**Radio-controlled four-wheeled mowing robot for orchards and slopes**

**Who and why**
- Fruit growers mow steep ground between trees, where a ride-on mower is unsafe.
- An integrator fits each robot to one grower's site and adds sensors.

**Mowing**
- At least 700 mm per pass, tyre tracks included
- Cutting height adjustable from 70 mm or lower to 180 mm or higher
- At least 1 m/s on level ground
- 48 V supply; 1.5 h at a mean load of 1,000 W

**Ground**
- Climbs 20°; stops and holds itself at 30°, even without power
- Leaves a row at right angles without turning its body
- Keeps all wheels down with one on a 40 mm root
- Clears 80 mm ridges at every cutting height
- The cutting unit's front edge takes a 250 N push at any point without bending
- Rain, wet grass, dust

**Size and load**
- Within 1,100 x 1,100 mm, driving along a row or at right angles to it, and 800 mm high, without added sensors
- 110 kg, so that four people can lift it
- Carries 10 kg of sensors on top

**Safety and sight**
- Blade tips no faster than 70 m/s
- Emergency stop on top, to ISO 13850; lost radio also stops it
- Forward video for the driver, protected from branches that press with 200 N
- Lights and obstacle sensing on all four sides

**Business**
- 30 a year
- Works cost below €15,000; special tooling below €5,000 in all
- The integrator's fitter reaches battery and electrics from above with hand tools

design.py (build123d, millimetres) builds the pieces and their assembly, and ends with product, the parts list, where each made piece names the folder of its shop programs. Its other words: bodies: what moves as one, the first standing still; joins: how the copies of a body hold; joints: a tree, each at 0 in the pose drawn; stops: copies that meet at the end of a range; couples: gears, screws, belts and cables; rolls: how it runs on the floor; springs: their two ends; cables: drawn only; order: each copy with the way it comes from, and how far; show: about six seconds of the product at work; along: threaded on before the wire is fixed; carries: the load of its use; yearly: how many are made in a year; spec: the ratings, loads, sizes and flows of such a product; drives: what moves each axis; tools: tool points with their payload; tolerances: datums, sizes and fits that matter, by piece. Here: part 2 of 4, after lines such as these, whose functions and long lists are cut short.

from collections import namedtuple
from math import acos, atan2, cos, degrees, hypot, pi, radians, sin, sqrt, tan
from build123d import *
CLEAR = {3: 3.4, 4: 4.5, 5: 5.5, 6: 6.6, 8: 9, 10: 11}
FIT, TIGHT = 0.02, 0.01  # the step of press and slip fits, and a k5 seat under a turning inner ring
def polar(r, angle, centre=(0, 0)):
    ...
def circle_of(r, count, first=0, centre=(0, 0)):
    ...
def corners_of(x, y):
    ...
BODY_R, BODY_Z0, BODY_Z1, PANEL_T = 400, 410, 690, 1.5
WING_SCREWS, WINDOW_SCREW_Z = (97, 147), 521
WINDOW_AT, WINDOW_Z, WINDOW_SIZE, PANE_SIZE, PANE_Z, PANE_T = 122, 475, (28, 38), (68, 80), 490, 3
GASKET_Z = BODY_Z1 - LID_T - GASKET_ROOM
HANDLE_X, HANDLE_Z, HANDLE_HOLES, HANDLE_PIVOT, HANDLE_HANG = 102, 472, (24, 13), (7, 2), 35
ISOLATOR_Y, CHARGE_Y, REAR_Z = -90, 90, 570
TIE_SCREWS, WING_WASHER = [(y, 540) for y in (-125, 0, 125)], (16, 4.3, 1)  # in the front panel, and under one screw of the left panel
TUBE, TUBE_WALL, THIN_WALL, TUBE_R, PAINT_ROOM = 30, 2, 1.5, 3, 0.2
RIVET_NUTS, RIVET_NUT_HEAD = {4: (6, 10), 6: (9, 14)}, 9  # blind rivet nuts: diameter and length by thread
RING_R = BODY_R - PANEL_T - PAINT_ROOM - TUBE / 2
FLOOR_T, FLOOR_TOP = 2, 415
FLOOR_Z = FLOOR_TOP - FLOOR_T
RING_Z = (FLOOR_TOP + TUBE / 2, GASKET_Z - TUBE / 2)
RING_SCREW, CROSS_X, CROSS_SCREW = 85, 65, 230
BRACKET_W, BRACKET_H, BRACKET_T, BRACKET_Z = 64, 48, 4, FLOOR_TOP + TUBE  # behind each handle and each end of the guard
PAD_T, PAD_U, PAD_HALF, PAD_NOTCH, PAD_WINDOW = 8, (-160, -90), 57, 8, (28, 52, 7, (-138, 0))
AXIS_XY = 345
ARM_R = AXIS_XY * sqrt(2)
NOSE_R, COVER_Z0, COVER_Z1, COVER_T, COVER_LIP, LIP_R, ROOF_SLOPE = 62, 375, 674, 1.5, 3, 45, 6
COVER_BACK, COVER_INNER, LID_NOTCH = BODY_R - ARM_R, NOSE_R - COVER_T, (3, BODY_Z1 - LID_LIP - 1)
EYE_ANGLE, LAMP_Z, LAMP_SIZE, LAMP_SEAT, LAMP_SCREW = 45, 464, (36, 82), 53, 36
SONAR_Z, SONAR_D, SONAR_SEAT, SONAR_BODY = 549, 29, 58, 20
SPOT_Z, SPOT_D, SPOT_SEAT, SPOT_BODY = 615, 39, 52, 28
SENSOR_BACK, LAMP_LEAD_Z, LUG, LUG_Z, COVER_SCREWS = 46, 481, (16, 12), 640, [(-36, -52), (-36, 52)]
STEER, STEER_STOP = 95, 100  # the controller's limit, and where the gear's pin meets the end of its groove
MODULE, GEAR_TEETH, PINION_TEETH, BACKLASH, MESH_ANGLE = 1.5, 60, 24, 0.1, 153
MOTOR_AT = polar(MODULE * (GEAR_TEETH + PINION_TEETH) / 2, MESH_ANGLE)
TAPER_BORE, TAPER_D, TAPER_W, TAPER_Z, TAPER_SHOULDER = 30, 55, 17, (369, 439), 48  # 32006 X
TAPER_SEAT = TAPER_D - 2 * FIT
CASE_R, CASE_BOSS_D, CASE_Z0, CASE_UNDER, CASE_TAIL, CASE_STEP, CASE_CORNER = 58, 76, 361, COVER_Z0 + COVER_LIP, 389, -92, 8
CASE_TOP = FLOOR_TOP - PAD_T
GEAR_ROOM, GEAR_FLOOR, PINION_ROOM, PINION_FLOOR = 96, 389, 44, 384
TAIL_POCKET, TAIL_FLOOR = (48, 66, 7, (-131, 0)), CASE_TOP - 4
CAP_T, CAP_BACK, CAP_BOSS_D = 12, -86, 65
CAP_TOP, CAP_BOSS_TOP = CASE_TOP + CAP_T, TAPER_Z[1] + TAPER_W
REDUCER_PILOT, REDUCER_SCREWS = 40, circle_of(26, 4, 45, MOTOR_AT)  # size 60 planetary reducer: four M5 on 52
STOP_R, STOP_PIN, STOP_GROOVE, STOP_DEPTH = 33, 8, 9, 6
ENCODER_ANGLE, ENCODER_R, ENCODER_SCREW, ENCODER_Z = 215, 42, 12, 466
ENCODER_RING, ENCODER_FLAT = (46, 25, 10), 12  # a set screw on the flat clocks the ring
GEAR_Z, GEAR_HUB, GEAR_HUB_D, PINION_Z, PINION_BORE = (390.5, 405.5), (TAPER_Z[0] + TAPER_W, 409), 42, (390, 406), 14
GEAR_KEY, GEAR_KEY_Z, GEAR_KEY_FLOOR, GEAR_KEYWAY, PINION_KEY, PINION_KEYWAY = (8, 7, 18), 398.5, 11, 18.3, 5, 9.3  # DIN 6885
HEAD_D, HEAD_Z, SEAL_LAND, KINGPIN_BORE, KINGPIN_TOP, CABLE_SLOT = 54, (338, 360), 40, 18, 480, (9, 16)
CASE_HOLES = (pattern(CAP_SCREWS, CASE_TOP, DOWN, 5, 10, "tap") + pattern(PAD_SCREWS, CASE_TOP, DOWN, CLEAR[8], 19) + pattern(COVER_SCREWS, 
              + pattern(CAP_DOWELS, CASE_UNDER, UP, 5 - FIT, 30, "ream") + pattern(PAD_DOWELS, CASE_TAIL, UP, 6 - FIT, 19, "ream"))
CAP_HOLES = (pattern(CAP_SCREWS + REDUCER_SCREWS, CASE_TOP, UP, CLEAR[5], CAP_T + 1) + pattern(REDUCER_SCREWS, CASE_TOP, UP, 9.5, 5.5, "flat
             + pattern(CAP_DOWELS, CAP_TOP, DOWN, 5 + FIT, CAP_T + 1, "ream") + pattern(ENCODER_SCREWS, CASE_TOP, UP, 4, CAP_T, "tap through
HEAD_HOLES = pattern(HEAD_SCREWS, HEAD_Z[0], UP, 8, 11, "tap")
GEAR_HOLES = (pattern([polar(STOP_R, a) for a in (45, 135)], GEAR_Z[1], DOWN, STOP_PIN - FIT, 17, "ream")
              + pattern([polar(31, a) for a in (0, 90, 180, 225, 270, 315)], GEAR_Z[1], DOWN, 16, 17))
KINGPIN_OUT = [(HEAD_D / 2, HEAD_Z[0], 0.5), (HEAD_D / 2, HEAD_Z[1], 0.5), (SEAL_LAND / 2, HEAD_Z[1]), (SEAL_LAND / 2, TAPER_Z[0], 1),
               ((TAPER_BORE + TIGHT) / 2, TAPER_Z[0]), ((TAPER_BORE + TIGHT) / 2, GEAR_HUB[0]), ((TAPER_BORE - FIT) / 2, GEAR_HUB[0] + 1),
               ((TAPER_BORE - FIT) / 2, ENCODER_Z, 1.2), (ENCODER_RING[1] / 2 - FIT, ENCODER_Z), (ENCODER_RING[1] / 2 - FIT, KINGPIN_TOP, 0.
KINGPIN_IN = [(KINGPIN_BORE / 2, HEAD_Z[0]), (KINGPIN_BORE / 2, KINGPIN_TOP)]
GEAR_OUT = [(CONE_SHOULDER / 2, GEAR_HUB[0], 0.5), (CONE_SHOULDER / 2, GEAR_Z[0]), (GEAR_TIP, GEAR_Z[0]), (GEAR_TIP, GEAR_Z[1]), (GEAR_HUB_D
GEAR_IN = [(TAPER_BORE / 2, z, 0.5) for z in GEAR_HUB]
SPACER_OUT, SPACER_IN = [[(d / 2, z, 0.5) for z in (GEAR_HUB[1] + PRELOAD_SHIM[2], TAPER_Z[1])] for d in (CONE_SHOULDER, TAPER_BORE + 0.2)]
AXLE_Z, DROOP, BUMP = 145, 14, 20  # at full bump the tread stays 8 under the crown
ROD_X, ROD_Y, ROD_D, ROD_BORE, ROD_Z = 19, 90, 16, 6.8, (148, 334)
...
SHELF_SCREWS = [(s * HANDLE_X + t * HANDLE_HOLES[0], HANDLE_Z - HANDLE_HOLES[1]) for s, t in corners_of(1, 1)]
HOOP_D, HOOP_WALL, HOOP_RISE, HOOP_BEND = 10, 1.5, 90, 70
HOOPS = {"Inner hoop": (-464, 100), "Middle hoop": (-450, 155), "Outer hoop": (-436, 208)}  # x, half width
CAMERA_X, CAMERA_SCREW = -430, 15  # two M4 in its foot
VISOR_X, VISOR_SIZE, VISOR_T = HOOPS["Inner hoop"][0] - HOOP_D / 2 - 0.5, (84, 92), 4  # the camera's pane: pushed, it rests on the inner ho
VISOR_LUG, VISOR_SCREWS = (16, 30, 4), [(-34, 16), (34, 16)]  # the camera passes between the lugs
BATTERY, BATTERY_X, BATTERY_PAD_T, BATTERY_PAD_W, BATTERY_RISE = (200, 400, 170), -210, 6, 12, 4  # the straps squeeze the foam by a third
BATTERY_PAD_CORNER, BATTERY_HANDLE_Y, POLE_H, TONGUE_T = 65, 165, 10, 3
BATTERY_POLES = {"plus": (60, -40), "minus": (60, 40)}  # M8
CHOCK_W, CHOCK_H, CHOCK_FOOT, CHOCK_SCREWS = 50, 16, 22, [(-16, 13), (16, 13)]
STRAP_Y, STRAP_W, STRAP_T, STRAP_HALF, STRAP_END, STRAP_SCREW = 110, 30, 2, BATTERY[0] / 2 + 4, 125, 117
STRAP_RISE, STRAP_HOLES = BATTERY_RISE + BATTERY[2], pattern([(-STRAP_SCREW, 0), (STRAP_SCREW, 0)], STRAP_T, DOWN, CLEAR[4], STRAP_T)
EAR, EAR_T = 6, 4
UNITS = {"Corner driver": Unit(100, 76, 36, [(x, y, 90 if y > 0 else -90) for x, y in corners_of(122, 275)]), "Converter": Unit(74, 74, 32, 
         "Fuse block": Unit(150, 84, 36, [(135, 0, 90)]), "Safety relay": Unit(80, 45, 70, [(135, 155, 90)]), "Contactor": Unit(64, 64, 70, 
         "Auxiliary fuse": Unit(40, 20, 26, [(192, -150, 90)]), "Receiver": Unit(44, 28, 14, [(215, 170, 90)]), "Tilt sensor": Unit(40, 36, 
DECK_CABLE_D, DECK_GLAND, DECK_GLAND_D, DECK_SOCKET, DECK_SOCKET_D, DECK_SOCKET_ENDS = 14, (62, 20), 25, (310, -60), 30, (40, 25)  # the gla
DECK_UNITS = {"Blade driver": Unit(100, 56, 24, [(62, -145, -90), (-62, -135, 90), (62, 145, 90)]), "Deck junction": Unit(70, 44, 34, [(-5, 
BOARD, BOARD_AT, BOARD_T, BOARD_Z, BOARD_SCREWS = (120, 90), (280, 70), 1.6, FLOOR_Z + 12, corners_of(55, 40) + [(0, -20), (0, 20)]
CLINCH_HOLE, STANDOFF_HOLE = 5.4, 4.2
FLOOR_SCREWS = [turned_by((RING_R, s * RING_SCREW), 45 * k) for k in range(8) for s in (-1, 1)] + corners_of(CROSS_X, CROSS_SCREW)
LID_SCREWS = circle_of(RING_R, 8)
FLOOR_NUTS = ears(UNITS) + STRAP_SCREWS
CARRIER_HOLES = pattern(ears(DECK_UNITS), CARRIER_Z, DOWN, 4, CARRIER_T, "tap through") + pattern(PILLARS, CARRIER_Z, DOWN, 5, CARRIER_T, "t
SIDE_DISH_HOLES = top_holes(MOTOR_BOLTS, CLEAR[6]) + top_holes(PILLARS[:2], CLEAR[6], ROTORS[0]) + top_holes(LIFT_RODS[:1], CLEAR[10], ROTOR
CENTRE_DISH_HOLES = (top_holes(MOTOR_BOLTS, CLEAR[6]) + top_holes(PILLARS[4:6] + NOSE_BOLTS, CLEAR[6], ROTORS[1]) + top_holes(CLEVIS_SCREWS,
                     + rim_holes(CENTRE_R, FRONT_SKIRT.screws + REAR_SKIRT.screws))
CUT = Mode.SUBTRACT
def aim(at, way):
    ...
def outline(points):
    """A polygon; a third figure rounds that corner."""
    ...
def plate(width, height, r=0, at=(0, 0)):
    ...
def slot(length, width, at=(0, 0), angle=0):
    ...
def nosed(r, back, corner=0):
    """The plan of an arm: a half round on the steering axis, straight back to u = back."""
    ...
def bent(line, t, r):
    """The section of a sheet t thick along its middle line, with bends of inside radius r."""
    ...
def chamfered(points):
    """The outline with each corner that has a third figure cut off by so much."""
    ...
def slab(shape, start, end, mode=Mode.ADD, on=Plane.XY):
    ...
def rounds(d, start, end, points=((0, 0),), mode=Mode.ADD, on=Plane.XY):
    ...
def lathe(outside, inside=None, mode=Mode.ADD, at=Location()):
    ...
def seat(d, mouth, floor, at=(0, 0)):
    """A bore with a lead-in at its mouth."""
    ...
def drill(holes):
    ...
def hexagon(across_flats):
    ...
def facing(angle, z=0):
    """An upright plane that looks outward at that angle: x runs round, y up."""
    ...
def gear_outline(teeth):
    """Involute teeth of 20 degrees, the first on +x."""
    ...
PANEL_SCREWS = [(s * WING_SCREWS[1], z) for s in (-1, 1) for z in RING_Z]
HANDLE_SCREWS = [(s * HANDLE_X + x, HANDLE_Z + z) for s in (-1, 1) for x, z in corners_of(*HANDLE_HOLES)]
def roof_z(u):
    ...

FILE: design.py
def make_sensor_carrier():
    """Seats for lamp, sonar and headlamp behind one eye: x runs up the arm, z outward from the steering axis."""
    lamp, sonar, spot = [(z, 0) for z in (LAMP_Z, SONAR_Z, SPOT_Z)]
    with BuildPart() as carrier:
        slab(plate(LAMP_SIZE[1] + 6, LAMP_SIZE[0] + 6, 4, lamp), SENSOR_BACK, NOSE_R)
        slab(plate(SPOT_Z - LAMP_Z, 20, at=((LAMP_Z + SPOT_Z) / 2, 0)), SENSOR_BACK, NOSE_R)
        for at, d in ((sonar, SONAR_D), (spot, SPOT_D)):
            rounds(d + 6, SENSOR_BACK, NOSE_R, [at])
        rounds(2 * COVER_INNER - FIT, COVER_Z0, COVER_Z1, mode=Mode.INTERSECT, on=Plane.YZ)
        slab(plate(*LAMP_SIZE[::-1], 2, lamp), LAMP_SEAT, NOSE_R, CUT)
        rounds(2.3, SENSOR_BACK, LAMP_SEAT, [(LAMP_Z + s * LAMP_SCREW, 0) for s in (-1, 1)], CUT)
        rounds(8, SENSOR_BACK, LAMP_SEAT, [(LAMP_LEAD_Z, 0)], CUT)
        for at, d, body, floor in ((sonar, SONAR_D, SONAR_BODY, SONAR_SEAT), (spot, SPOT_D, SPOT_BODY, SPOT_SEAT)):
            rounds(d, floor, NOSE_R, [at], CUT)
            rounds(body + 0.4, SENSOR_BACK, floor, [at], CUT)
    return carrier.part


def make_blank_plug():
    """Fills the headlamp seat that faces sideways; z runs outward from the steering axis."""
    with BuildPart() as plug:
        rounds(SPOT_D - 0.8, SPOT_SEAT, NOSE_R)
        rounds(SPOT_BODY, SPOT_SEAT - 4, SPOT_SEAT)
        rounds(2 * NOSE_R, -SPOT_D, SPOT_D, mode=Mode.INTERSECT, on=Plane.XZ)
        rounds(SPOT_BODY - 5, SPOT_SEAT - 4, SPOT_SEAT + 5, mode=CUT)
    return plug.part


def make_guard_shelf():
    face, middle = -BODY_R - SHELF_T / 2, SHELF_Z + SHELF_T / 2
    z = (SHELF_Z, SHELF_Z + SHELF_T)
    with BuildPart() as shelf:
        slab(outline([(SHELF_X[0], -SHELF_HALF, 40), (SHELF_X[1], -SHELF_HALF, 6), (SHELF_X[1], SHELF_HALF, 6), (SHELF_X[0], SHELF_HALF, 40)]), *z)
        slab(bent([(SHELF_X[1], middle), (face, middle), (face, SHELF_TAB[1])], SHELF_T, SHELF_T), -SHELF_TAB[0], SHELF_TAB[0], on=Plane.XZ)
        rounds(CLEAR[4], BODY_R, BODY_R + SHELF_T, SHELF_SCREWS, CUT, facing(180))
        rounds(CLEAR[4], *z, [(CAMERA_X, s * CAMERA_SCREW) for s in (-1, 1)], CUT)
        rounds(10, *z, [(CAMERA_X, 0)], CUT)
        rounds(4, *z, [(x, s * half) for x, half in HOOPS.values() for s in (-1, 1)], CUT)  # the hoops drain here
    return shelf.part


def hoop(name):
    half = HOOPS[name][1]
    with BuildPart() as tube:
        with BuildLine():
            FilletPolyline((0, -half, 0), (0, -half, HOOP_RISE), (0, half, HOOP_RISE), (0, half, 0), radius=HOOP_BEND)
        with BuildSketch():
            with Locations((0, -half)):
                Circle(HOOP_D / 2)
                Circle(HOOP_D / 2 - HOOP_WALL, mode=CUT)
        sweep()
    return tube.part


def make_inner_hoop():
    return hoop("Inner hoop")


def make_middle_hoop():
    return hoop("Middle hoop")


def make_outer_hoop():
    return hoop("Outer hoop")


def make_pane_lug():
    width, height, t = VISOR_LUG
    with BuildPart() as lug:
        slab(plate(width, height, at=(0, height / 2)), 0, t)
        rounds(CLEAR[4], 0, t, [(0, VISOR_SCREWS[0][1])], CUT)
    return lug.part


def make_camera_pane():
    with BuildPart() as pane:
        slab(plate(*VISOR_SIZE, 4, (0, VISOR_SIZE[1] / 2 + 1)), 0, VISOR_T)
        rounds(CLEAR[4], 0, VISOR_T, VISOR_SCREWS, CUT)
    return pane.part


def make_battery_strap():
    half = [(STRAP_HALF, STRAP_RISE + STRAP_T / 2), (STRAP_HALF, STRAP_T / 2), (STRAP_END, STRAP_T / 2)]
    with BuildPart() as strap:
        slab(bent([(-x, z) for x, z in half[::-1]] + half, STRAP_T, STRAP_T), -STRAP_W / 2, STRAP_W / 2, on=Plane.XZ)
        drill(STRAP_HOLES)
    return strap.part


def make_battery_pad():
    with BuildPart() as pad:
        for inset, mode in ((0, Mode.ADD), (BATTERY_PAD_W, CUT)):
            corners = [(*p, BATTERY_PAD_CORNER - inset / 2) for p in corners_of(*[size / 2 - inset for size in BATTERY[:2]])]
            slab(outline(chamfered(corners)), 0, BATTERY_PAD_T, mode)
    return pad.part


def make_battery_chock():
    middle = STRAP_T / 2
    with BuildPart() as chock:
        slab(bent([(middle, CHOCK_H), (middle, middle), (CHOCK_FOOT, middle)], STRAP_T, STRAP_T), -CHOCK_W / 2, CHOCK_W / 2, on=Plane.YZ)
        rounds(CLEAR[4], 0, STRAP_T, CHOCK_SCREWS, CUT)
    return chock.part


def make_controller_board():
    with BuildPart() as board:
        slab(plate(*BOARD), 0, BOARD_T)
        rounds(3.2, 0, BOARD_T, BOARD_SCREWS, CUT)
    return board.part


# ======== Steering
def make_steering_case():
    with BuildPart() as case:
        slab(nosed(CASE_R, PAD_U[0], CASE_CORNER), CASE_UNDER, CASE_TOP)
        slab(plate(200, 200, at=(CASE_STEP - 100, 0)), CASE_UNDER, CASE_TAIL, CUT)
        rounds(CASE_BOSS_D, CASE_Z0, CASE_UNDER)
        seat(TAPER_SEAT, CASE_Z0, TAPER_Z[0] + TAPER_W)
        rounds(TAPER_SHOULDER, CASE_Z0, CASE_TOP, mode=CUT)
        rounds(GEAR_ROOM, GEAR_FLOOR, CASE_TOP, mode=CUT)
        rounds(PINION_ROOM, PINION_FLOOR, CASE_TOP, [MOTOR_AT], CUT)
        slab(plate(*TAIL_POCKET), CASE_TAIL, TAIL_FLOOR, CUT)
        drill(CASE_HOLES)
    return case.part


def stop_groove():
    with BuildSketch() as groove:
        SlotArc(Edge.make_three_point_arc(*[polar(STOP_R, a) for a in (-STEER_STOP, 0, STEER_STOP)]), STOP_GROOVE)
    return groove.sketch


def make_steering_cap():
    with BuildPart() as cap:
        slab(nosed(CASE_R, CAP_BACK, CASE_CORNER), CASE_TOP, CAP_TOP)
        rounds(CAP_BOSS_D, CAP_TOP, CAP_BOSS_TOP)
        seat(TAPER_SEAT, CAP_BOSS_TOP, TAPER_Z[1])
        rounds(TAPER_SHOULDER, CASE_TOP, CAP_BOSS_TOP, mode=CUT)
        rounds(REDUCER_PILOT, CASE_TOP, CAP_TOP, [MOTOR_AT], CUT)
        slab(stop_groove(), CASE_TOP, CASE_TOP + STOP_DEPTH, CUT)
        drill(CAP_HOLES)
    return cap.part


def make_kingpin():
    with BuildPart() as pin:
        lathe(KINGPIN_OUT, KINGPIN_IN)
        slab(slot(GEAR_KEY[2], GEAR_KEY[0], (0, GEAR_KEY_Z), 90), GEAR_KEY_FLOOR, TAPER_BORE, CUT, facing(0))
        slab(plate(CABLE_SLOT[0], HEAD_D, at=(0, -HEAD_D / 2)), HEAD_Z[0], HEAD_Z[0] + CABLE_SLOT[1], CUT)
        slab(plate(10, 20, at=(ENCODER_FLAT + 5, 0)), ENCODER_Z + 1, KINGPIN_TOP, CUT)
        drill(HEAD_HOLES)
    return pin.part


def keyway(width, reach, start, end):
    slab(plate(reach, width, at=(reach / 2, 0)), start, end, CUT)


def make_steering_gear():
    with BuildPart() as gear:
        lathe(GEAR_OUT, GEAR_IN)
        slab(gear_outline(GEAR_TEETH), *GEAR_HUB, Mode.INTERSECT)
        keyway(GEAR_KEY[0], GEAR_KEYWAY, *GEAR_HUB)
        drill(GEAR_HOLES)
    return gear.part


def make_steering_pinion():
    with BuildPart() as pinion:
        slab(gear_outline(PINION_TEETH), *PINION_Z)
        seat(PINION_BORE, *PINION_Z)
        seat(PINION_BORE, *PINION_Z[::-1])
        keyway(PINION_KEY, PINION_KEYWAY, *PINION_Z)
    return pinion.part


def make_bearing_spacer():
    with BuildPart() as spacer:
        lathe(SPACER_OUT, SPACER_IN)
    return spacer.part


# ======== Forks
def make_crown():
    with BuildPart() as crown:
        slab(plate(*CROWN_SIZE, CROWN_CORNER), *CROWN_Z)
        rounds(CROWN_PAD[0], CROWN_Z[1], CROWN_PAD[1])
        rounds(CROWN_BOSS[0], CROWN_Z[1], CROWN_BOSS[1], RODS)
        rounds(CROWN_REGISTER, HEAD_Z[0], CROWN_PAD[1], mode=CUT)
        for at in RODS:
            seat(ROD_SEAT, CROWN_Z[0], ROD_Z[1], at)
        drill(CROWN_HOLES)
    return crown.part


def make_guide_rod():
    with BuildPart() as rod:
        lathe(ROD_OUT, ROD_IN)
        drill(ROD_HOLES)
    return rod.part


def slider_side(dropout=True):
    """The slider's side, with the slot that takes the axle's flats."""
    half, (foot, top) = SLIDER_SIZE[0] / 2, SLIDER_Z
    notch = [(-DROPOUT / 2, foot, 1), (-DROPOUT / 2, DROPOUT_TOP, 3), (DROPOUT / 2, DROPOUT_TOP, 3), (DROPOUT / 2, foot, 1)]
    return outline([(x, z, SLIDER_CORNER) for x, z in ((half, foot), (half, top), (-half, top), (-half, foot))] + notch * dropout)


def make_slider():
    with BuildPart() as slider:
        slab(slider_side(), -SLIDER_SIZE[1] / 2, SLIDER_SIZE[1] / 2, on=Plane.XZ)
        for at in SLIDER_ENDS:
            seat(GUIDE_D, SLIDER_Z[1], GUIDE_Z[0], at)
        rounds(STOP_BORE, SLIDER_Z[0], GUIDE_Z[0], SLIDER_ENDS, CUT)
        slab(plate(*TORQUE_POCKET), TORQUE_PLATE_Y - ROD_Y, SLIDER_SIZE[1], CUT, facing(90))
        drill(SLIDER_TAPS)
    return slider.part


def make_guide_tube():
    with BuildPart() as tube:
        lathe(GUIDE_OUT, GUIDE_IN)
    return tube.part


def double_d(d, flats):
    with BuildSketch() as shape:
        Circle(d / 2)
        Rectangle(flats, d, mode=Mode.INTERSECT)
    return shape.sketch


def make_torque_plate():
    with BuildPart() as tab:
        slab(plate(*TORQUE_PLATE), 0, TORQUE_PLATE_T)
        slab(double_d(AXLE_THREAD + 0.3, AXLE_FLATS + 0.15), 0, TORQUE_PLATE_T, CUT)
    return tab.part


def sleeve(outside, inside, length):
    with BuildPart() as tube:
        rounds(outside, 0, length)
        rounds(inside, 0, length, mode=CUT)
    return tube.part


def make_fork_spring():
    """The room that the coils take as fitted."""
    return sleeve(SPRING_D, SPRING_D - 2 * SPRING_WIRE, SPRING_L)


def make_bump_buffer():
    return sleeve(BUFFER_D, BUFFER_BORE, BUFFER_L)


def teardrop(inset):
    r, half, rise = SHIELD_R - inset, SHIELD_TOP_W / 2 - inset, SHIELD_TOP - inset - AXLE_Z
    touch = degrees(atan2(rise, half) - acos(r / hypot(half, rise)))
    right, left = polar(r, touch, (0, AXLE_Z)), polar(r, 180 - touch, (0, AXLE_Z))
    with BuildSketch() as shape:
        with BuildLine():
            FilletPolyline(right, (half, AXLE_Z + rise), (-half, AXLE_Z + rise), left, radius=6 - inset)
            ThreePointArc(left, (0, AXLE_Z - r), right)
        make_face()
    return shape.sketch


def make_wheel_cover():
    side = facing(90)
    screws = [(-x, z) for x, z in SHIELD_SCREWS]
    with BuildPart() as cover:
        slab(teardrop(0), *SHIELD_Y, on=side)
        fillet(cover.faces().sort_by(Axis.Y)[-1].edges(), 2.5)
        slab(teardrop(SHIELD_WALL), SHIELD_Y[0], SHIELD_Y[1] - SHIELD_WALL, CUT, side)
        for x in (-ROD_X, ROD_X):
            slab(slot(64, CROWN_BOSS[0] + 2, (x, ROD_Y - 20), 90), SHIELD_TOP - SHIELD_WALL - 1, SHIELD_TOP, CUT)
        rounds(2 * SLEEVE_D, SLEEVE_Y, SHIELD_Y[1] - SHIELD_WALL, screws, on=side)
        rounds(SLEEVE_D + 0.2, SLEEVE_Y, SHIELD_Y[1], screws, CUT, side)
        rounds(5, AXLE_Z - SHIELD_R - 1, AXLE_Z - SHIELD_R + 4, [(0, SHIELD_Y[1] - 8)], CUT)  # drain
    return cover.part


# ======== Hub wheels
def make_axle():
    """The lead's groove runs through the shoulder into one flat, so that the inboard bearing slides on over the lead."""
    with BuildPart() as axle:
        lathe(AXLE_OUT)
        for s, t in corners_of(1, 1):
            slab(plate(10, 20, at=(s * (AXLE_FLATS / 2 + 5), 0)), *sorted((t * AXLE_SHOULDER, t * AXLE_HALF)), CUT)
        slab(slot(AXLE_KEY[2], AXLE_KEY[0], (0, AXLE_KEY_Z), 90), AXLE_KEY_FLOOR, AXLE_SEAT, CUT, facing(0))
        for angle in (0, 180):
            slab(slot(PLANET_KEY[2], PLANET_KEY[0], (0, PLANET_KEY_Z), 90), PLANET_KEY_FLOOR, AXLE_SEAT, CUT, facing(angle))
        slab(slot(AXLE_GROOVE_Z[1] - AXLE_GROOVE_Z[0], AXLE_GROOVE, (0, sum(AXLE_GROOVE_Z) / 2), 90), AXLE_GROOVE_FLOOR, AXLE_SEAT, CUT, facing(180))  # the lead passes under the bearing
    return axle.part


def valve_slot():
    return slot(24, VALVE_SLOT, polar(HUB_BOLT_R - VALVE_SLOT / 2 + 12, VALVE_ANGLE), VALVE_ANGLE)


def ring_lug(angle, play=0):
    """One of the ring gear's lugs or, with play, its notch in the barrel."""
    return slot(20 + play, RING_LUG_W + play, polar(RING_LUG_R - 10, angle), angle)


def make_rim_barrel():
    with BuildPart() as barrel:
        lathe(BARREL_OUT, BARREL_IN)
        lathe([(BEAD_R, -WELL_HALF), (BEAD_R, WELL_HALF)], [(WELL_R, -WELL_HALF), (WELL_R, WELL_HALF)], CUT)
        slab(valve_slot(), VALVE_FLOOR, BARREL_HALF, CUT)
        for angle in RING_LUGS:
            slab(ring_lug(angle, 0.2), -BARREL_HALF, RING_LUG_Z, CUT)
        drill(BARREL_HOLES)
    return barrel.part


def make_hub_cover():
    with BuildPart() as cover:
        lathe(HUB_COVER_OUT, HUB_COVER_IN)
        for inner, outer, *levels in HUB_RECESSES:
            lathe([(outer, z) for z in levels], [(inner, z) for z in levels], CUT)
        drill(HUB_COVER_HOLES)
    return cover.part


def make_rotor_bell():
    with BuildPart() as bell:
        lathe(BELL_OUT, BELL_IN)
        drill(BELL_HOLES)
    return bell.part


# ======== Deck
def carrier_plan():
    (x, y), (nose, half) = CARRIER_HALF, CARRIER_NOSE
    return outline([(x, -y), (x, y), (-x, y), (-x, half, 2), (nose, half, 4), (nose, -half, 4), (-x, -half, 2), (-x, -y)])


def make_carrier_floor():
    with BuildPart() as floor:
        slab(carrier_plan(), DISH_TOP, CARRIER_Z)
        rounds(NOSE_D + 0.5, DISH_TOP, CARRIER_Z, ROTORS, CUT)
        rounds(CLEAR[6], DISH_TOP, CARRIER_Z, [(x + a, y + b) for x, y in ROTORS for a, b in MOTOR_BOLTS] + CLEVIS_SCREWS + NOSE_BOLTS, CUT)
        rounds(CLEAR[10], DISH_TOP, CARRIER_Z, LIFT_RODS, CUT)
        drill(CARRIER_HOLES)
    return floor.part

def make_carrier_front():
    t = CARRIER_WALL
    half = [(CARRIER_NOSE[0] + t / 2, CARRIER_NOSE[1] - t / 2), (t / 2 - CARRIER_HALF[0], CARRIER_NOSE[1] - t / 2), (t / 2 - CARRIER_HALF[0], CARRIER_HALF[1] - t)]
    with BuildPart() as wall:
        slab(bent([(x, -y) for x, y in half[::-1]] + half, t, t), 0, CARRIER_H)
        rounds(CLEAR[4], CARRIER_HALF[0] - t, CARRIER_HALF[0], WALL_SCREWS, CUT, facing(180))
    return wall.part


def make_carrier_back():
    with BuildPart() as wall:
        slab(plate(2 * (CARRIER_HALF[1] - CARRIER_WALL), CARRIER_H, at=(0, CARRIER_H / 2)), 0, CARRIER_WALL)
        rounds(DECK_GLAND_D + 0.5, 0, CARRIER_WALL, [DECK_GLAND], CUT)
    return wall.part


def make_end_bar():
    with BuildPart() as bar:
        Box(*END_BAR)
        drill(END_BAR_HOLES)
    return bar.part


def make_carrier_end():
    with BuildPart() as end:
        slab(plate(2 * CARRIER_HALF[0], CARRIER_H, at=(0, CARRIER_H / 2)), 0, CARRIER_WALL)
        for x in VENT_X:
            slab(plate(*VENT_SIZE, 2, (x, VENT_Z)), 0, CARRIER_WALL, CUT)
        rounds(CLEAR[4], 0, CARRIER_WALL, END_SCREWS, CUT)
    return end.part


def make_carrier_lid():
    z = (CARRIER_TOP, CARRIER_TOP + CARRIER_LID_T)
    with BuildPart() as lid:
        slab(carrier_plan(), *z)
        slab(plate(HANGER[0] + 2, HANGER[1] + 2, 1, (ACTUATOR_X, 0)), *z, CUT)
        rounds(LIFT_ROD_D + 1, *z, LIFT_RODS, CUT)
        rounds(CLEAR[5], *z, PILLARS, CUT)
    return lid.part


def make_lift_rod():
    with BuildPart() as rod:
        lathe(LIFT_ROD_OUT, LIFT_ROD_IN)
        drill(LIFT_ROD_HOLES)
    return rod.part


def dish_section(r):
    t, flat, slope = DISH_T, r - DISH_CONE, (DISH_TOP - DISH_EDGE) / DISH_CONE
    drop = t * hypot(1, slope)
    return outline([(DISH_HOLE / 2, DISH_TOP), (flat, DISH_TOP, DISH_BLENDS[0]), (r, DISH_EDGE, DISH_BLENDS[1]), (r, DISH_RIM), (r - t, DISH_RIM),
                    (r - t, DISH_EDGE + t * slope - drop, DISH_BLENDS[1] - t), (flat - (drop - t) / slope, DISH_TOP - t, DISH_BLENDS[0] - t), (DISH_HOLE / 2, DISH_TOP - t)])


def make_side_dish():
    with BuildPart() as dish:
        revolve(Plane.XZ * dish_section(DISH_R), Axis.Z)
        drill(SIDE_DISH_HOLES)
    return dish.part


def make_centre_dish():
    with BuildPart() as dish:
        revolve(Plane.XZ * dish_section(CENTRE_R), Axis.Z)
        rounds(2 * (DISH_R + DISH_GAP), DISH_RIM - 1, DISH_TOP + 1, [(-CENTRE_X, -SIDE_Y), (-CENTRE_X, SIDE_Y)], CUT)
        drill(CENTRE_DISH_HOLES)
    return dish.part


def gullet(mouth=GULLET_MOUTH):
    return outline([(-mouth / 2, SKIRT_Z[0]), (mouth / 2, SKIRT_Z[0]), (GULLET_W / 2, TOOTH_ROOT, GULLET_R), (-GULLET_W / 2, TOOTH_ROOT, GULLET_R)])


def skirt(plan, flipped=False):
    """A rolled strip, with pointed teeth that comb the grass in at the front."""
    through = (plan.r - 6, plan.r + plan.t + 1)
    with BuildPart() as strip:
        section = Plane.XZ * plate(plan.t, SKIRT_Z[1] - SKIRT_Z[0], at=(plan.r + plan.t / 2, sum(SKIRT_Z) / 2))
        revolve(Rot(0, 0, plan.start) * section, Axis.Z, plan.end - plan.start)
        for angle in plan.gullets:
            slab(gullet(), *through, CUT, facing(angle))
        for angle in plan.screws:
            rounds(SKIRT_HOLE, *through, [(0, SKIRT_SCREW_Z)], CUT, facing(angle))
        if flipped:
            mirror(about=Plane.XZ, mode=Mode.REPLACE)
    return strip.part


def make_left_skirt():
    return skirt(SIDE_SKIRT)


def make_right_skirt():
    return skirt(SIDE_SKIRT, flipped=True)


def make_front_skirt():
    return skirt(FRONT_SKIRT)


def make_rear_skirt():
    return skirt(REAR_SKIRT)


def make_motor_housing():
    with BuildPart() as housing:
        lathe(HOUSING_OUT, HOUSING_IN)
        drill(HOUSING_HOLES)
    return housing.part


def make_motor_cap():
    with BuildPart() as cap:
        lathe(MOTOR_CAP_OUT, MOTOR_CAP_IN + [(0, MOTOR_CAP_IN[-1][1]), (0, MOTOR_CAP_OUT[-1][1])])
        drill(MOTOR_CAP_HOLES)
    return cap.part


def make_spindle():
    with BuildPart() as spindle:
        lathe(SPINDLE_OUT)
        slab(slot(SPINDLE_KEY[2], SPINDLE_KEY[0], (0, SPINDLE_KEY_Z), 90), SPINDLE_KEY_FLOOR, 15, CUT, facing(0))
        drill(SPINDLE_HOLES)
    return spindle.part


def make_blade_hub():
    with BuildPart() as hub:
        lathe(BLADE_HUB_OUT, BLADE_HUB_IN)
        keyway(SPINDLE_KEY[0], HUB_KEYWAY, HUB_Z, LOWER_Z)
        drill(BLADE_HUB_HOLES)
    return hub.part


def make_blade_disc():
    with BuildPart() as disc:
        rounds(DISC_D, DISC_Z, HUB_Z)
        rounds(CLEAR[6], DISC_Z, HUB_Z, DISC_SCREWS, CUT)
        rounds(28, DISC_Z, HUB_Z, [polar(52, a + b) for a in (90, 270) for b in (-42, 0, 42)], CUT)
        drill(DISC_HOLES)
    return disc.part


def blade_plan():
    with BuildSketch() as shape:
        add(plate(BLADE_L, BLADE_W, at=(BLADE_L / 2, 0)))
        Circle(BLADE_W / 2)
        Circle(BLADE_EYE / 2, mode=CUT)
    return shape.sketch


def make_blade():
    """Two edges, ground on opposite faces: it cuts alike either way up."""
    run = BLADE_T / tan(radians(BLADE_BEVEL))
    with BuildPart() as blade:
        slab(blade_plan(), 0, BLADE_T)
        for s, edge, back in ((-1, 0, BLADE_T), (1, BLADE_T, 0)):
            slab(outline([(s * BLADE_W / 2, edge), (s * BLADE_W / 2, back), (s * (BLADE_W / 2 - run), back)]), BLADE_L - BLADE_EDGE, BLADE_L, CUT, Plane.YZ)
    return blade.part


# ======== Bought parts
def make_cap_screw(d, length):
    head = {4: 7, 5: 8.5, 6: 10, 8: 13}[d]
    with BuildPart() as screw:
        lathe([(d / 2, -length, 0.1 * d), (d / 2, 0), (head / 2, 0), (head / 2, d, 0.1 * d)])
        slab(hexagon({4: 3, 5: 4, 6: 5, 8: 6}[d]), 0.45 * d, d, CUT)
    return screw.part


def make_button_screw(d, length):
    head, height, key = {3: (5.7, 1.65, 2), 4: (7.6, 2.2, 2.5), 5: (9.5, 2.75, 3), 6: (10.5, 3.3, 4), 8: (14, 4.4, 5)}[d]
    with BuildPart() as screw:
        lathe([(d / 2, -length, 0.1 * d), (d / 2, 0), (head / 2, 0), (head / 2, 0.15 * height), (0.42 * head, 0.6 * height), (0.24 * head, height)])
        slab(hexagon(key), 0.35 * height, height, CUT)
    return screw.part


def make_hex_bolt(d, length):
    across, height = {8: (13, 5.3), 10: (16, 6.4)}[d]
    with BuildPart() as bolt:
        slab(hexagon(across), 0, height)
        lathe([(d / 2, -length, 0.6), (d / 2, 0)])
    return bolt.part


def make_tapping_screw():
    with BuildPart() as screw:
        lathe([(0.3, -9.5), (1.45, -7.2), (1.45, 0), (2.75, 0), (2.75, 1.4), (1.8, 2.4)])
    return screw.part


def make_nut(d, across, height, collar=0):
    with BuildPart() as nut:
        slab(hexagon(across), 0, height)
        if collar:
            rounds(0.9 * across, height, height + collar)
        rounds(d, 0, height + collar, mode=CUT)
    return nut.part


def make_clinch_nut():
    with BuildPart() as nut:
        lathe([(CLINCH_HOLE / 2, -0.9), (CLINCH_HOLE / 2, 0), (3.95, 0), (3.95, 2)], [(2, -0.9), (2, 2)])
    return nut.part


def make_rivet_nut(d=4, head=0):
    """As set, flush or with a spacer head; the bulge behind the wall is left out."""
    outside, length = RIVET_NUTS[d]
    with BuildPart() as nut:
        rounds(outside, -length, 0)
        if head:
            rounds(RIVET_NUT_HEAD, 0, head)
        rounds(d, -length, head, mode=CUT)
    return nut.part


def make_set_screw(d, length):
    with BuildPart() as screw:
        lathe([(d / 2, -length, 0.12 * d), (d / 2, 0)])
        slab(hexagon(d / 2), -0.6 * d, 0, CUT)
    return screw.part


def make_dowel(d, length):
    with BuildPart() as pin:
        lathe([(d / 2, 0, 0.1 * d), (d / 2, length, 0.1 * d)])
    return pin.part


def make_key(width, height, length):
    """DIN 6885 A, along z, its underside on x = 0."""
    with BuildPart() as key:
        slab(slot(length, width, angle=90), 0, height, on=facing(0))
    return key.part


def make_spacer(d, across, length, stud):
    with BuildPart() as spacer:
        slab(hexagon(across), 0, length)
        rounds(d, -stud, 0)
        rounds(d, length - 2.5 * d, length, mode=CUT)
    return spacer.part


def ring(outside, bore, width):
    with BuildPart() as part:
        lathe([(outside / 2, 0), (outside / 2, width)], [(bore / 2, 0, 0.5), (bore / 2, width, 0.5)])
    return part.part


def make_inner_ring(bore, outside, width):
    return ring(bore + 0.32 * (outside - bore), bore, width)


def make_outer_ring(bore, outside, width):
    """With its balls and seals."""
    inside, land = bore / 2 + 0.16 * (outside - bore) + 0.05, outside / 2 - 0.15 * (outside - bore)
    with BuildPart() as ring:
        lathe([(land, 0), (outside / 2, 0, 0.5), (outside / 2, width, 0.5), (land, width)], [(land, 0.6), (inside, 0.6), (inside, width - 0.6), (land, width - 0.6)])
    return ring.part


def make_bearing_cone():
    with BuildPart() as cone:
        lathe([(20.5, 0), (20.5, 2), (24.6, 2), (22, 15), (18.5, 15), (18.5, TAPER_W)], [(TAPER_BORE / 2, 0, 1), (TAPER_BORE / 2, TAPER_W, 0.3)])
    return cone.part


def make_bearing_cup():
    with BuildPart() as cup:
        lathe([(TAPER_D / 2, 4, 0.3), (TAPER_D / 2, TAPER_W, 1)], [(24.24, 4), (21.64, TAPER_W)])
    return cup.part


def make_lip_seal():
    with BuildPart() as seal:
        lathe([(TAPER_D / 2, 0), (TAPER_D / 2, 7), (25.5, 7), (25.5, 2), (22.5, 2), (22, 6), (SEAL_LAND / 2, 6)], [(21, 0), (SEAL_LAND / 2, 4)])
    return seal.part


def make_locknut():
    with BuildPart() as nut:
        lathe([(19, 0), (22.5, 2), (22.5, 7)], [(TAPER_BORE / 2, 0), (TAPER_BORE / 2, 7)])
        for angle in range(0, 360, 90):
            slab(plate(5, 16), 20.5, 24, CUT, facing(angle))
    return nut.part


GEARMOTOR_TOP = 594


def make_gearmotor_case():
    with BuildPart() as case:
        rounds(REDUCER_PILOT - 0.02, CAP_TOP - 3, CAP_TOP)
        rounds(60, CAP_TOP, 484)
        slab(plate(57, 57, 6), 484, 508)
        slab(outline([(x, y, 9) for x, y in corners_of(28, 28)]), 508, 572)
        rounds(54, 572, GEARMOTOR_TOP)
        slab(plate(22, 12, 2, (0, -33)), 545, 567)  # socket
        rounds(17.1, CAP_TOP - 3, CAP_TOP + 20, mode=CUT)
        rounds(5, CAP_TOP, CAP_TOP + 10, circle_of(26, 4, 45), CUT)
    return case.part


def make_gearmotor_shaft():
    with BuildPart() as shaft:
        lathe([(PINION_BORE / 2, PINION_Z[0] + 0.5, 0.5), (PINION_BORE / 2, PINION_Z[1]), (8.5, PINION_Z[1]), (8.5, CAP_TOP + 19.9)])
        slab(slot(12, PINION_KEY, (0, sum(PINION_Z) / 2), 90), 4, 9, on=facing(0))
        rounds(5, PINION_Z[0], PINION_Z[0] + 13, mode=CUT)
    return shaft.part


def make_encoder_ring():
    outside, bore, width = ENCODER_RING
    with BuildPart() as part:
        add(ring(*ENCODER_RING))
        rounds(4, 0, outside / 2, [(0, width / 2)], CUT, facing(0))
    return part.part


def make_encoder_head():
    with BuildPart() as head:
        slab(plate(12, 2 * ENCODER_SCREW + 10, 3, (ENCODER_R, 0)), CAP_TOP, CAP_TOP + EAR_T)
        slab(plate(10, 12, 1, (ENCODER_R, 0)), CAP_TOP, ENCODER_Z + 12)
        slab(plate(18, 12, 1, (32.5, 0)), ENCODER_Z - 1, ENCODER_Z + 12)
        rounds(CLEAR[4], CAP_TOP, CAP_TOP + EAR_T, [(ENCODER_R, s * ENCODER_SCREW) for s in (-1, 1)], CUT)
    return head.part


def make_tyre():
    r, half = TYRE_R - TREAD, TYRE_W / 2
    both = lambda side: side + [(p[0], -p[1], *p[2:]) for p in side[::-1]]
    bead = BEAD_R - 2  # stretched onto its seat
    casing = both([(bead, BEAD_HALF), (FLANGE_R + 1, BEAD_HALF), (104, half - 1, 20), (125, half - 1, 14), (r - 3, 27, 30), (r, 9, 30)])
    hollow = both([(bead - 1, 20), (FLANGE_R, 26), (106, 41, 14), (122, 41, 10), (r - 8, 24, 20)])
    middle = both([(r - 4, 13), (TYRE_R - 0.5, 12), (TYRE_R, 4)])
    inner = [(r - 4, 9.5), (TYRE_R - 0.5, 11), (TYRE_R - 4, 30), (r - 9, 32)]
    shoulder = [(r - 7, 28), (TYRE_R - 4, 29.5), (TYRE_R - 12, half - 1, 3), (117, half + 1), (115, half - 4)]
    rows = [(middle, 0, 6.5)] + [([(p[0], s * p[1], *p[2:]) for p in knob], phase, arc) for knob, phase, arc in ((inner, 0.5, 6.5), (shoulder, 0, 7.5)) for s in (-1, 1)]
    knobs = []
    for section, phase, arc in rows:
        knob = Solid.revolve((Plane.XZ * outline(section)).face(), arc, Axis.Z)
        knobs += [Rot(0, 0, (k + phase + 0.1) * 360 / KNOBS - arc / 2) * knob for k in range(KNOBS)]
    with BuildPart() as tyre:
        revolve(Plane.XZ * outline(casing), Axis.Z)
        revolve(Plane.XZ * outline(hollow), Axis.Z, mode=CUT)
        add(knobs)
    return tyre.part


def make_inner_tube():
    """Only the valve and the strip that lies on the rim are drawn."""
    (elbow, tip), at = VALVE_Z, [polar(HUB_BOLT_R, VALVE_ANGLE)]
    with BuildPart() as valve:
        lathe([(BEAD_R + 1.5, z) for z in (-22, 22)], [(BEAD_R, z) for z in (-22, 22)])
        rounds(VALVE_STEM, elbow - VALVE_STEM / 2, tip, at)
        rounds(7.7, tip - 10, tip, at)
        rounds(VALVE_STEM - 1, HUB_BOLT_R, BEAD_R + 1, [(0, elbow)], on=facing(VALVE_ANGLE))
    return valve.part


def slots(r, count, width, depth):
    with BuildSketch() as shape:
        with PolarLocations(r, count):
            Rectangle(depth, width)
    return shape.sketch


def make_hub_stator():
    (foot, top), (first, last), room = STATOR_Z, STATOR_HUB, BRAKE_D / 2 + 2
    with BuildPart() as stator:
        lathe([(18, first), (18, STATOR_WEB), (room, STATOR_WEB), (room, foot), (STATOR_R, foot), (STATOR_R, top), (18, top), (18, last)], [(STATOR_BORE / 2, z, 0.5) for z in STATOR_HUB])
        slab(slots(*STATOR_SLOTS), *STATOR_Z, CUT)
        keyway(AXLE_KEY[0], AXLE_KEY_FLOOR + AXLE_KEY[1] + 0.3, *STATOR_HUB)
        slab(plate(18, AXLE_GROOVE, at=(-9, 0)), STATOR_WEB - 2, last, CUT)  # the lead's cores part here
        rounds(CLEAR[4], STATOR_WEB, top, BRAKE_SCREWS, CUT)
    return stator.part


def winding(r, count, width, depth, z0, z1, overhang):
    with BuildPart() as coils:
        slab(slots(r, count, width, depth), z0, z1)
        for a, b in ((z0, z0 - overhang), (z1, z1 + overhang)):
            lathe([(r + depth / 2 + 0.5, a), (r + depth / 2 + 0.5, b, 2)], [(r - depth / 2 - 0.5, a), (r - depth / 2 - 0.5, b, 2)])
    return coils.part


def make_hub_winding():
    r, count, width, depth = STATOR_SLOTS
    return winding(r, count, width - 0.2, depth - 0.2, *STATOR_Z, 5)


def make_hall_board():
    with BuildPart() as board:
        revolve(Rot(0, 0, 45) * (Plane.XZ * plate(26, 1.6, at=(32, STATOR_Z[1] + 0.8))), Axis.Z, 90)
    return board.part


def make_wheel_brake():
    """Magnet body, springs, armature and end plate, with the room for its disc."""
    foot, top = BRAKE_DISC_Z
    with BuildPart() as brake:
        lathe([(BRAKE_D / 2, z, 0.5) for z in BRAKE_Z], [(SUN_HUB_D / 2 + 1.5, z) for z in BRAKE_Z])
        rounds(BRAKE_DISC_D + 3, foot - 0.2, top + 0.2, mode=CUT)
        rounds(4, BRAKE_Z[1] - 8, BRAKE_Z[1], BRAKE_SCREWS, CUT)
    return brake.part


def make_brake_disc():
    with BuildPart() as disc:
        rounds(BRAKE_DISC_D, *BRAKE_DISC_Z)
        slab(double_d(SUN_HUB_D + 0.2, SUN_FLATS + 0.1), *BRAKE_DISC_Z, CUT)
    return disc.part


def make_sun_gear():
    """With the flange for the rotor and the flats for the brake; the teeth of the gear set are left out."""
    (foot, top), r, floor = SUN_FLANGE, SUN_TEETH / 2 - 0.1, SUN_BEARING_Z[0]
    with BuildPart() as sun:
        lathe([(r, PLANET_Z[0]), (r, foot), (32, foot), (32, top), (SUN_HUB_D / 2, top), (SUN_HUB_D / 2, AXLE_COLLAR)], [(12.5, PLANET_Z[0]), (12.5, AXLE_COLLAR)])
        for s in (-1, 1):
            slab(plate(10, SUN_HUB_D, at=(s * (SUN_FLATS / 2 + 5), 0)), BELL_WEB, AXLE_COLLAR, CUT)
        seat(SUN_BEARING[1] - FIT, AXLE_COLLAR, floor)
        rounds(4, *SUN_FLANGE, BELL_SCREWS, CUT)
    return sun.part


def make_planet_carrier():
    """With its three planets."""
    pins, face = circle_of((SUN_TEETH + PLANET_TEETH) / 2, 3, 90), PLANET_HUB[1]
    with BuildPart() as carrier:
        rounds(32, *PLANET_HUB)
        rounds(100, face - 4, face)
        rounds(12, face, PLANET_Z[0], pins)
        rounds(PLANET_TEETH - 0.6, *PLANET_Z, pins)
        seat(WHEEL_BEARING[0], *PLANET_HUB[::-1])
        slab(plate(2 * HUB_KEYWAY, PLANET_KEY[0]), *PLANET_HUB, CUT)
    return carrier.part


def make_ring_gear():
    """With its lugs, and the shield that keeps the grease off motor and brake."""
    foot, shield = 0.2 - HUB_SPIGOT, SUN_FLANGE[0]
    with BuildPart() as gear:
        lathe([(SPIGOT_R, foot, 0.5), (SPIGOT_R, shield + 1, 0.5)])
        for angle in RING_LUGS:
            slab(ring_lug(angle), foot, RING_LUG_Z)
        rounds(RING_TEETH, foot, shield, mode=CUT)
        rounds(66, shield, shield + 1, mode=CUT)
    return gear.part


def make_blade_stator():
    with BuildPart() as stator:
        lathe([(MOTOR_BORE / 2, z, 0.5) for z in MOTOR_STACK], [(24, z) for z in MOTOR_STACK])
        slab(slots(32, 12, 8, 11), *MOTOR_STACK, CUT)
    return stator.part


def make_blade_winding():
    return winding(32, 12, 7.8, 10.8, *MOTOR_STACK, 6)


def make_blade_bolt():
    shoulder, r = BLADE_T + 2 * BLADE_PLAY, PIVOT_THREAD / 2
    with BuildPart() as bolt:
        lathe([(r, -shoulder - PIVOT_L, 0.8), (r, -shoulder), (PIVOT_D / 2, -shoulder), (PIVOT_D / 2, 0), (PIVOT_HEAD / 2, 0), (PIVOT_HEAD / 2, 4, 1)])
        slab(hexagon(8), -1, 4, CUT)
    return bolt.part


def make_wave_washer():
    """Three waves, as pressed into its room from a free height of 3."""
    (outside, inside, t), rise = WAVE_WASHER, (WAVE_ROOM - WAVE_WASHER[2]) / 2
    sections = [Rot(0, 0, a) * (Plane.XZ * plate((outside - inside) / 2, t, at=((outside + inside) / 4, t / 2 + rise * (1 + cos(radians(3 * a)))))) for a in range(0, 360, 20)]
    with BuildPart() as washer:
        for pair in zip(sections, sections[1:] + sections[:1]):
            loft([section.face() for section in pair], ruled=True)
    return washer.part


def make_bush(rod):
    """Drawn free: pressed in, its bore closes by as much as it is oversize."""
    with BuildPart() as bush:
        lathe([((rod + BUSH_PRESS) / 2 + BUSH_WALL[rod], z, 0.3) for z in (0, BUSH_L)], [((rod + BUSH_PRESS + BUSH_PLAY) / 2, z, 0.3) for z in (0, BUSH_L)])
    return bush.part


EYE_W, PISTON_Z = CLEVIS[1] - 2 * CLEVIS_WALL - 0.2, (575, 590)


def make_actuator_case():
    foot = CARRIER_Z + HANGER[2] + 3
    with BuildPart() as case:
        lathe([(ACTUATOR_D / 2, foot, 1), (ACTUATOR_D / 2, 575)])
        slab(plate(40, 78, 18, (0, ACTUATOR_MOTOR_Y / 2)), 575, 616)
        rounds(38, 485, 575, [(0, ACTUATOR_MOTOR_Y)])
        slab(plate(20, EYE_W, 3), 616, PIN_Z[1] + 10)
        rounds(LIFT_PIN + 0.2, -20, 20, [(0, PIN_Z[1])], CUT, Plane.XZ)
        rounds(RAM_D + 0.1, foot, PISTON_Z[1], mode=CUT)
        rounds(26.2, PISTON_Z[0] - LIFT, PISTON_Z[1], mode=CUT)
    return case.part


def make_actuator_rod():
    with BuildPart() as rod:
        lathe([(RAM_D / 2, PIN_Z[0] - 9, 1), (RAM_D / 2, PISTON_Z[0]), *[(13, z) for z in PISTON_Z]])
        rounds(LIFT_PIN - 2 * FIT, -20, 20, [(0, PIN_Z[0])], CUT, Plane.YZ)
    return rod.part


def make_lamp_body():
    with BuildPart() as lamp:
        slab(plate(LAMP_SIZE[0] - 1, LAMP_SIZE[1] - 1, 2), 0, 3.5)
        rounds(3.2, 0, 3.5, [(0, -LAMP_SCREW), (0, LAMP_SCREW)], CUT)
    return lamp.part


def make_lamp_lens():
    with BuildPart() as lens:
        slab(plate(23, 65, 7), 3.5, 16)
        fillet(lens.faces().sort_by(Axis.Z)[-1].edges(), 6)
    return lens.part


def make_sonar():
    with BuildPart() as sensor:
        lathe([(SONAR_BODY / 2, -16), (SONAR_BODY / 2, 0), (14, 0), (14, 4, 1.5), (8, 4), (7.5, 3.4)])
    return sensor.part


def make_headlamp():
    with BuildPart() as lamp:
        lathe([(SPOT_BODY / 2, -16), (SPOT_BODY / 2, 0), (19, 0), (19, 6), (17, 6), (11, 1.5)])
    return lamp.part


def make_headlamp_lens():
    with BuildPart() as lens:
        lathe([(10, 1.5), (9, 4.5), (6, 7), (2, 8)])
    return lens.part


def make_handle_plate():
    out, up = HANDLE_PIVOT
    with BuildPart() as base:
        slab(plate(64, 40, 5), 0, 2)
        slab(plate(28, 18, at=(0, up)), 2, out)
        rounds(13, -14, 14, [(up, out)], on=Plane.YZ)
        rounds(7.1, -14, 14, [(up, out)], CUT, Plane.YZ)
        rounds(CLEAR[4], 0, 2, corners_of(*HANDLE_HOLES), CUT)
    return base.part


def make_handle_bail():
    """Its pivot is the x axis, and it hangs toward -y."""
    with BuildPart() as bail:
        with BuildLine() as ring:
            add(outline([(-37, 0, 8), (37, 0, 8), (37, -56, 22), (-37, -56, 22)]).edges())
        with BuildSketch(Plane.YZ):
            Circle(3.5)
        sweep(path=ring.wire())
    return bail.part


def make_camera():
    with BuildPart() as camera:
        slab(plate(36, 44, 4), 0, 54)
        rounds(24, 18, 23, [(0, 34)], on=facing(180))
        rounds(16, 21, 23, [(0, 34)], CUT, facing(180))
        rounds(4, 0, 8, [(0, -CAMERA_SCREW), (0, CAMERA_SCREW)], CUT)
    return camera.part


def panel_mount(front, d, depth):
    """A round part for a panel hole: its outline in front of the panel, and a threaded body behind."""
    with BuildPart() as part:
        lathe([(d / 2, -depth), (d / 2, 0), *front])
    return part.part


def make_stop_button():
    return panel_mount([(15, 0), (15, 4), (11, 6), (11, 11), (20, 11, 1), (20, 27, 3)], 22, 45)


def make_antenna():
    return panel_mount([(8, 0), (8, 6), (5, 8), (5, 22), (7, 24), (7, 34, 3)], 12, 14)


def make_isolator():
    with BuildPart() as switch:
        lathe([(11, -40), (11, 0), (22, 0), (22, 8, 2)])
        slab(plate(10, 40, 3), 8, 24)
    return switch.part


def make_charge_socket():
    return panel_mount([(16, 0), (16, 4), (13, 4), (13, 16, 2)], 22, 28)


def make_grommet(d):
    """In the floor, tight round a rod or tube of that diameter."""
    r, bore = d / 2 + GROMMET_WALL, (d - GROMMET_GRIP) / 2
    with BuildPart() as grommet:
        lathe([(r + 1, -3, 0.8), (r + 1, 0), (r, 0), (r, FLOOR_T), (r + 1, FLOOR_T), (r + 1, FLOOR_T + 3, 0.8)], [(bore, -3, 1), (bore, FLOOR_T + 3)])
    return grommet.part


def make_deck_gland():
    r, bore = DECK_GLAND_D / 2, DECK_CABLE_D / 2
    with BuildPart() as gland:
        lathe([(r, -10), (r, 8), (14.5, 8), (14.5, 22), (10, 28)])
        slab(hexagon(29), 0, 6)
        rounds(2 * bore, -10, 28, mode=CUT)
    return gland.part


def make_deck_socket():
    """With the deck cable's plug in it."""
    plug, back = DECK_SOCKET_ENDS
    return panel_mount([(20, 0), (20, 4), (17, 4), (17, plug - 14), (10, plug)], DECK_SOCKET_D, back)


def make_gland():
    with BuildPart() as gland:
        lathe([(6, -8), (6, 5.5), (8.4, 5.5), (8.4, 17), (6, 22)], [(3, -8), (3, 22)])
        slab(hexagon(15), 0, 3.5)
        rounds(6, 0, 3.5, mode=CUT)
    return gland.part


def make_battery():
    top, poles = BATTERY[2], list(BATTERY_POLES.values())
    with BuildPart() as pack:
        slab(plate(*BATTERY[:2], 8), 0, top)
        chamfer(pack.faces().sort_by(Axis.Z)[-1].edges(), 2)
        rounds(20, top, top + POLE_H, poles)
        rounds(8, top + POLE_H - 16, top + POLE_H, poles, CUT)
        for y in (-BATTERY_HANDLE_Y, BATTERY_HANDLE_Y):
            slab(bent([(-62, top), (-62, top + 40), (62, top + 40), (62, top)], 8, 10), y - 10, y + 10, on=Plane.XZ)
    return pack.part


FUSE_WAYS, LUG_END = {"main": (20, -38, 12), "charge": (20, -22, 12)}, (28, 0, 6)  # where the cables leave, from the top of the pole


def make_main_fuse():
    """A holder for two fuses, whose tongue is bolted to the pole."""
    with BuildPart() as holder:
        slab(plate(22, 30, 4, (0, -4)), 0, TONGUE_T)
        slab(plate(40, 36, 3, (0, -32)), 0, 26)
        rounds(8.4, 0, TONGUE_T, mode=CUT)
    return holder.part


def make_cable_lug():
    with BuildPart() as lug:
        slab(slot(32, 18, (7, 0)), 0, TONGUE_T)
        rounds(12, 14, LUG_END[0], [LUG_END[1:]], on=Plane.YZ)
        rounds(8.4, 0, TONGUE_T, mode=CUT)
    return lug.part


def make_unit(name, fins=False):
    """A boxed electrical unit with two ears, and a row of keyed sockets on top."""
    unit, sockets = {**UNITS, **DECK_UNITS}[name], SOCKETS[name]
    with BuildPart() as box:
        slab(plate(unit.length + 4 * EAR, min(unit.width, 24), 4), 0, EAR_T)
        slab(plate(unit.length, unit.width, 4), 0, unit.height - 5)
        for x in socket_row(name, sockets):
            slab(plate(min(12, unit.length / sockets - 2), 14, 1, (x, 0)), unit.height - 5, unit.height)
        for y in range(14, unit.width // 2 - 2, 6) if fins else ():
            for s in (-1, 1):
                slab(plate(unit.length - 8, 2, at=(0, s * y)), unit.height - 5, unit.height)
        rounds(CLEAR[4], 0, EAR_T, [(s * (unit.length / 2 + EAR), 0) for s in (-1, 1)], CUT)
    return box.part


def socket_row(name, count):
    length = {**UNITS, **DECK_UNITS}[name].length
    return [(k + 0.5 - count / 2) * length / count for k in range(count)]


SOCKETS = {"Corner driver": 10, "Converter": 3, "Fuse block": 9, "Safety relay": 3, "Contactor": 4, "Auxiliary fuse": 2, "Receiver": 2, "Tilt sensor": 1, "Blade driver": 2, "Deck junction": 3}

# ======== Where the copies stand
CORNERS = ["front left", "rear left", "rear right", "front right"]
ARM = [Pos(x, y) * Rot(0, 0, degrees(atan2(y, x))) for x, y in corners_of(AXIS_XY, AXIS_XY)]
FORK = [Pos(x, y) * Rot(0, 0, 180 * (y < 0)) for x, y in corners_of(AXIS_XY, AXIS_XY)]
HUB = [fork * Pos(0, 0, AXLE_Z) * Rot(90, 0, 0) for fork in FORK]
PINION = [arm * Pos(*MOTOR_AT) * Rot(0, 0, MESH_ANGLE + 180 + 180 / PINION_TEETH) for arm in ARM]
ROTOR, MIDDLE = [Pos(*at) * Rot(0, 0, angle) for at, angle in zip(ROTORS, (0, 90, 0))], Pos(*ROTORS[1])
MOTOR = [Pos(*at) * Rot(0, 0, angle) for at, angle in zip(ROTORS, (90, 0, -90))]
DISHES = [Pos(*ROTORS[0]), Pos(*ROTORS[2]) * Rot(0, 0, 180)]
FLIP = Rot(180, 0, 0)
SIDES = [0, 90, 180, 270]
HANDLES = [facing(a).location * Pos(s * HANDLE_X, HANDLE_Z, BODY_R) for a in (270, 90) for s in (-1, 1)]
WINGS = [(facing(a - 45 * s).location, s) for a in SIDES for s in (-1, 1)]
EYES = [arm * facing(s * EYE_ANGLE).location for arm in ARM for s in (-1, 1)]
SPOT_EYES, BLANK_EYES = [EYES[k] for k in (0, 3, 4, 7)], [EYES[k] for k in (1, 2, 5, 6)]
ENDS = [facing(a).location for a in (270, 90)]

PIVOTS = [rotor * Rot(0, 0, a) * Pos(PIVOT_R, 0) for rotor in ROTOR for a in (0, 180)]
RIM_SCREWS = [Pos(*at) * facing(s * a, SKIRT_SCREW_Z).location * Pos(0, 0, plan.r)
              for at, plan, s in ((ROTORS[0], SIDE_SKIRT, 1), (ROTORS[2], SIDE_SKIRT, -1), (ROTORS[1], REAR_SKIRT, 1), (ROTORS[1], FRONT_SKIRT, 1)) for a in plan.screws]
RIM_T = [plan.t for plan in (SIDE_SKIRT, SIDE_SKIRT, REAR_SKIRT, FRONT_SKIRT) for _ in plan.screws]
PANEL_FIXINGS = [facing(a).location * Pos(*p) for a in SIDES for p in PANEL_SCREWS] + [wing * Pos(s * t, RING_Z[0]) for wing, s in WINGS for t in WING_SCREWS]
RINGS = [[Rot(0, 0, 45 * k) * Pos(RING_R, 0, z) * Rot(0, 0, -90) for k in range(8)] for z in RING_Z]
SKIN_BOLTS = ([wing * Pos(s * t, WINDOW_SCREW_Z) for wing, s in WINGS for t in WING_SCREWS], [facing(a).location * Pos(*p) for a in (270, 90) for p in HANDLE_SCREWS],
              [facing(180).location * Pos(*p) for p in SHELF_SCREWS])
TIE_BOLTS, WALL_BOLTS = [facing(180).location * Pos(*p) for p in TIE_SCREWS], [facing(180, CARRIER_Z).location * Pos(*p) for p in WALL_SCREWS]
ROOFS = [arm * Pos(0, 0, roof_z(0)) * Rot(0, ROOF_SLOPE, 0) for arm in ARM]
UPPER_PIN, GLAND = aim((ACTUATOR_X, 0, PIN_Z[1]), (0, 1, 0)), facing(0, CARRIER_Z).location * Pos(*DECK_GLAND, CARRIER_HALF[0])
POLES = {name: Pos(BATTERY_X + x, y, FLOOR_TOP + BATTERY_RISE + BATTERY[2] + POLE_H) for name, (x, y) in BATTERY_POLES.items()}
PANEL_PARTS = [facing(0).location * Pos(y, REAR_Z) for y in (ISOLATOR_Y, CHARGE_Y)]
VISOR = facing(180, SHELF_Z + SHELF_T).location * Pos(0, 0, -VISOR_X)


def each(frames, *places):
    return [frame * place for frame in frames for place in places]


def at_z(points, z, turn=Location()):
    return [Pos(*p, z) * turn for p in points]


def up(z):
    return Pos(0, 0, z)


AT = {
    "Ring tube": RINGS[0], "Top ring tube": RINGS[1],
    "Frame bracket": [facing(a).location * Pos(s * HANDLE_X, BRACKET_Z, RING_R + TUBE / 2 - BRACKET_T) for a in (90, 180, 270) for s in (-1, 1)],
    "Rivet nut": each(PANEL_FIXINGS, up(RING_R + TUBE / 2)) + at_z(FLOOR_SCREWS, FLOOR_TOP, FLIP), "Lid rivet nut": at_z(LID_SCREWS, GASKET_Z),
    "Cross tube": at_z([(-CROSS_X, 0), (CROSS_X, 0)], RING_Z[0], Rot(0, 0, 90)), "Top cross tube": at_z([(ACTUATOR_X, 0)], RING_Z[1], Rot(0, 0, 90)),
    "Post": each(ARM, Pos(RING_R - ARM_R, 0, sum(RING_Z) / 2) * Rot(0, -90, 0)),
    "Corner pad": ARM, "Lift bridge": at_z(LIFT_RODS, 0), "Upper clevis": [Pos(ACTUATOR_X, 0, RING_Z[1] - TUBE / 2) * FLIP],
    "Floor": [Location()], "Floor screw, thread lock": at_z(FLOOR_SCREWS, FLOOR_Z, FLIP), "Floor nut": at_z(FLOOR_NUTS, FLOOR_Z, FLIP),
    "Rear panel": [Location()], "Side panel": [Rot(0, 0, a) for a in (90, 270)], "Front panel": [Rot(0, 0, 180)],
    "Panel screw, thread lock": each(PANEL_FIXINGS[:-1], up(BODY_R)) + [PANEL_FIXINGS[-1] * up(BODY_R + WING_WASHER[2])], "Panel washer": [PANEL_FIXINGS[-1] * up(BODY_R)],
    "Tie screw": each(TIE_BOLTS, up(BODY_R)) + each(WALL_BOLTS, up(CARRIER_HALF[0])),
    "Tie nut": each(TIE_BOLTS, up(BODY_R - PANEL_T) * FLIP) + each(WALL_BOLTS, up(CARRIER_HALF[0] - CARRIER_WALL) * FLIP),
    "Window pane": [wing * Pos(s * WINDOW_AT, PANE_Z, BODY_R - PANEL_T - PANE_T) for wing, s in WINGS],
    "Window screw": each(SKIN_BOLTS[0], up(BODY_R)), "Window nut": each(SKIN_BOLTS[0], up(BODY_R - PANEL_T - PANE_T) * FLIP),
    "Handle plate": HANDLES, "Handle bail": each(HANDLES, Pos(0, HANDLE_PIVOT[1], HANDLE_PIVOT[0]) * Rot(-HANDLE_HANG, 0, 0)),
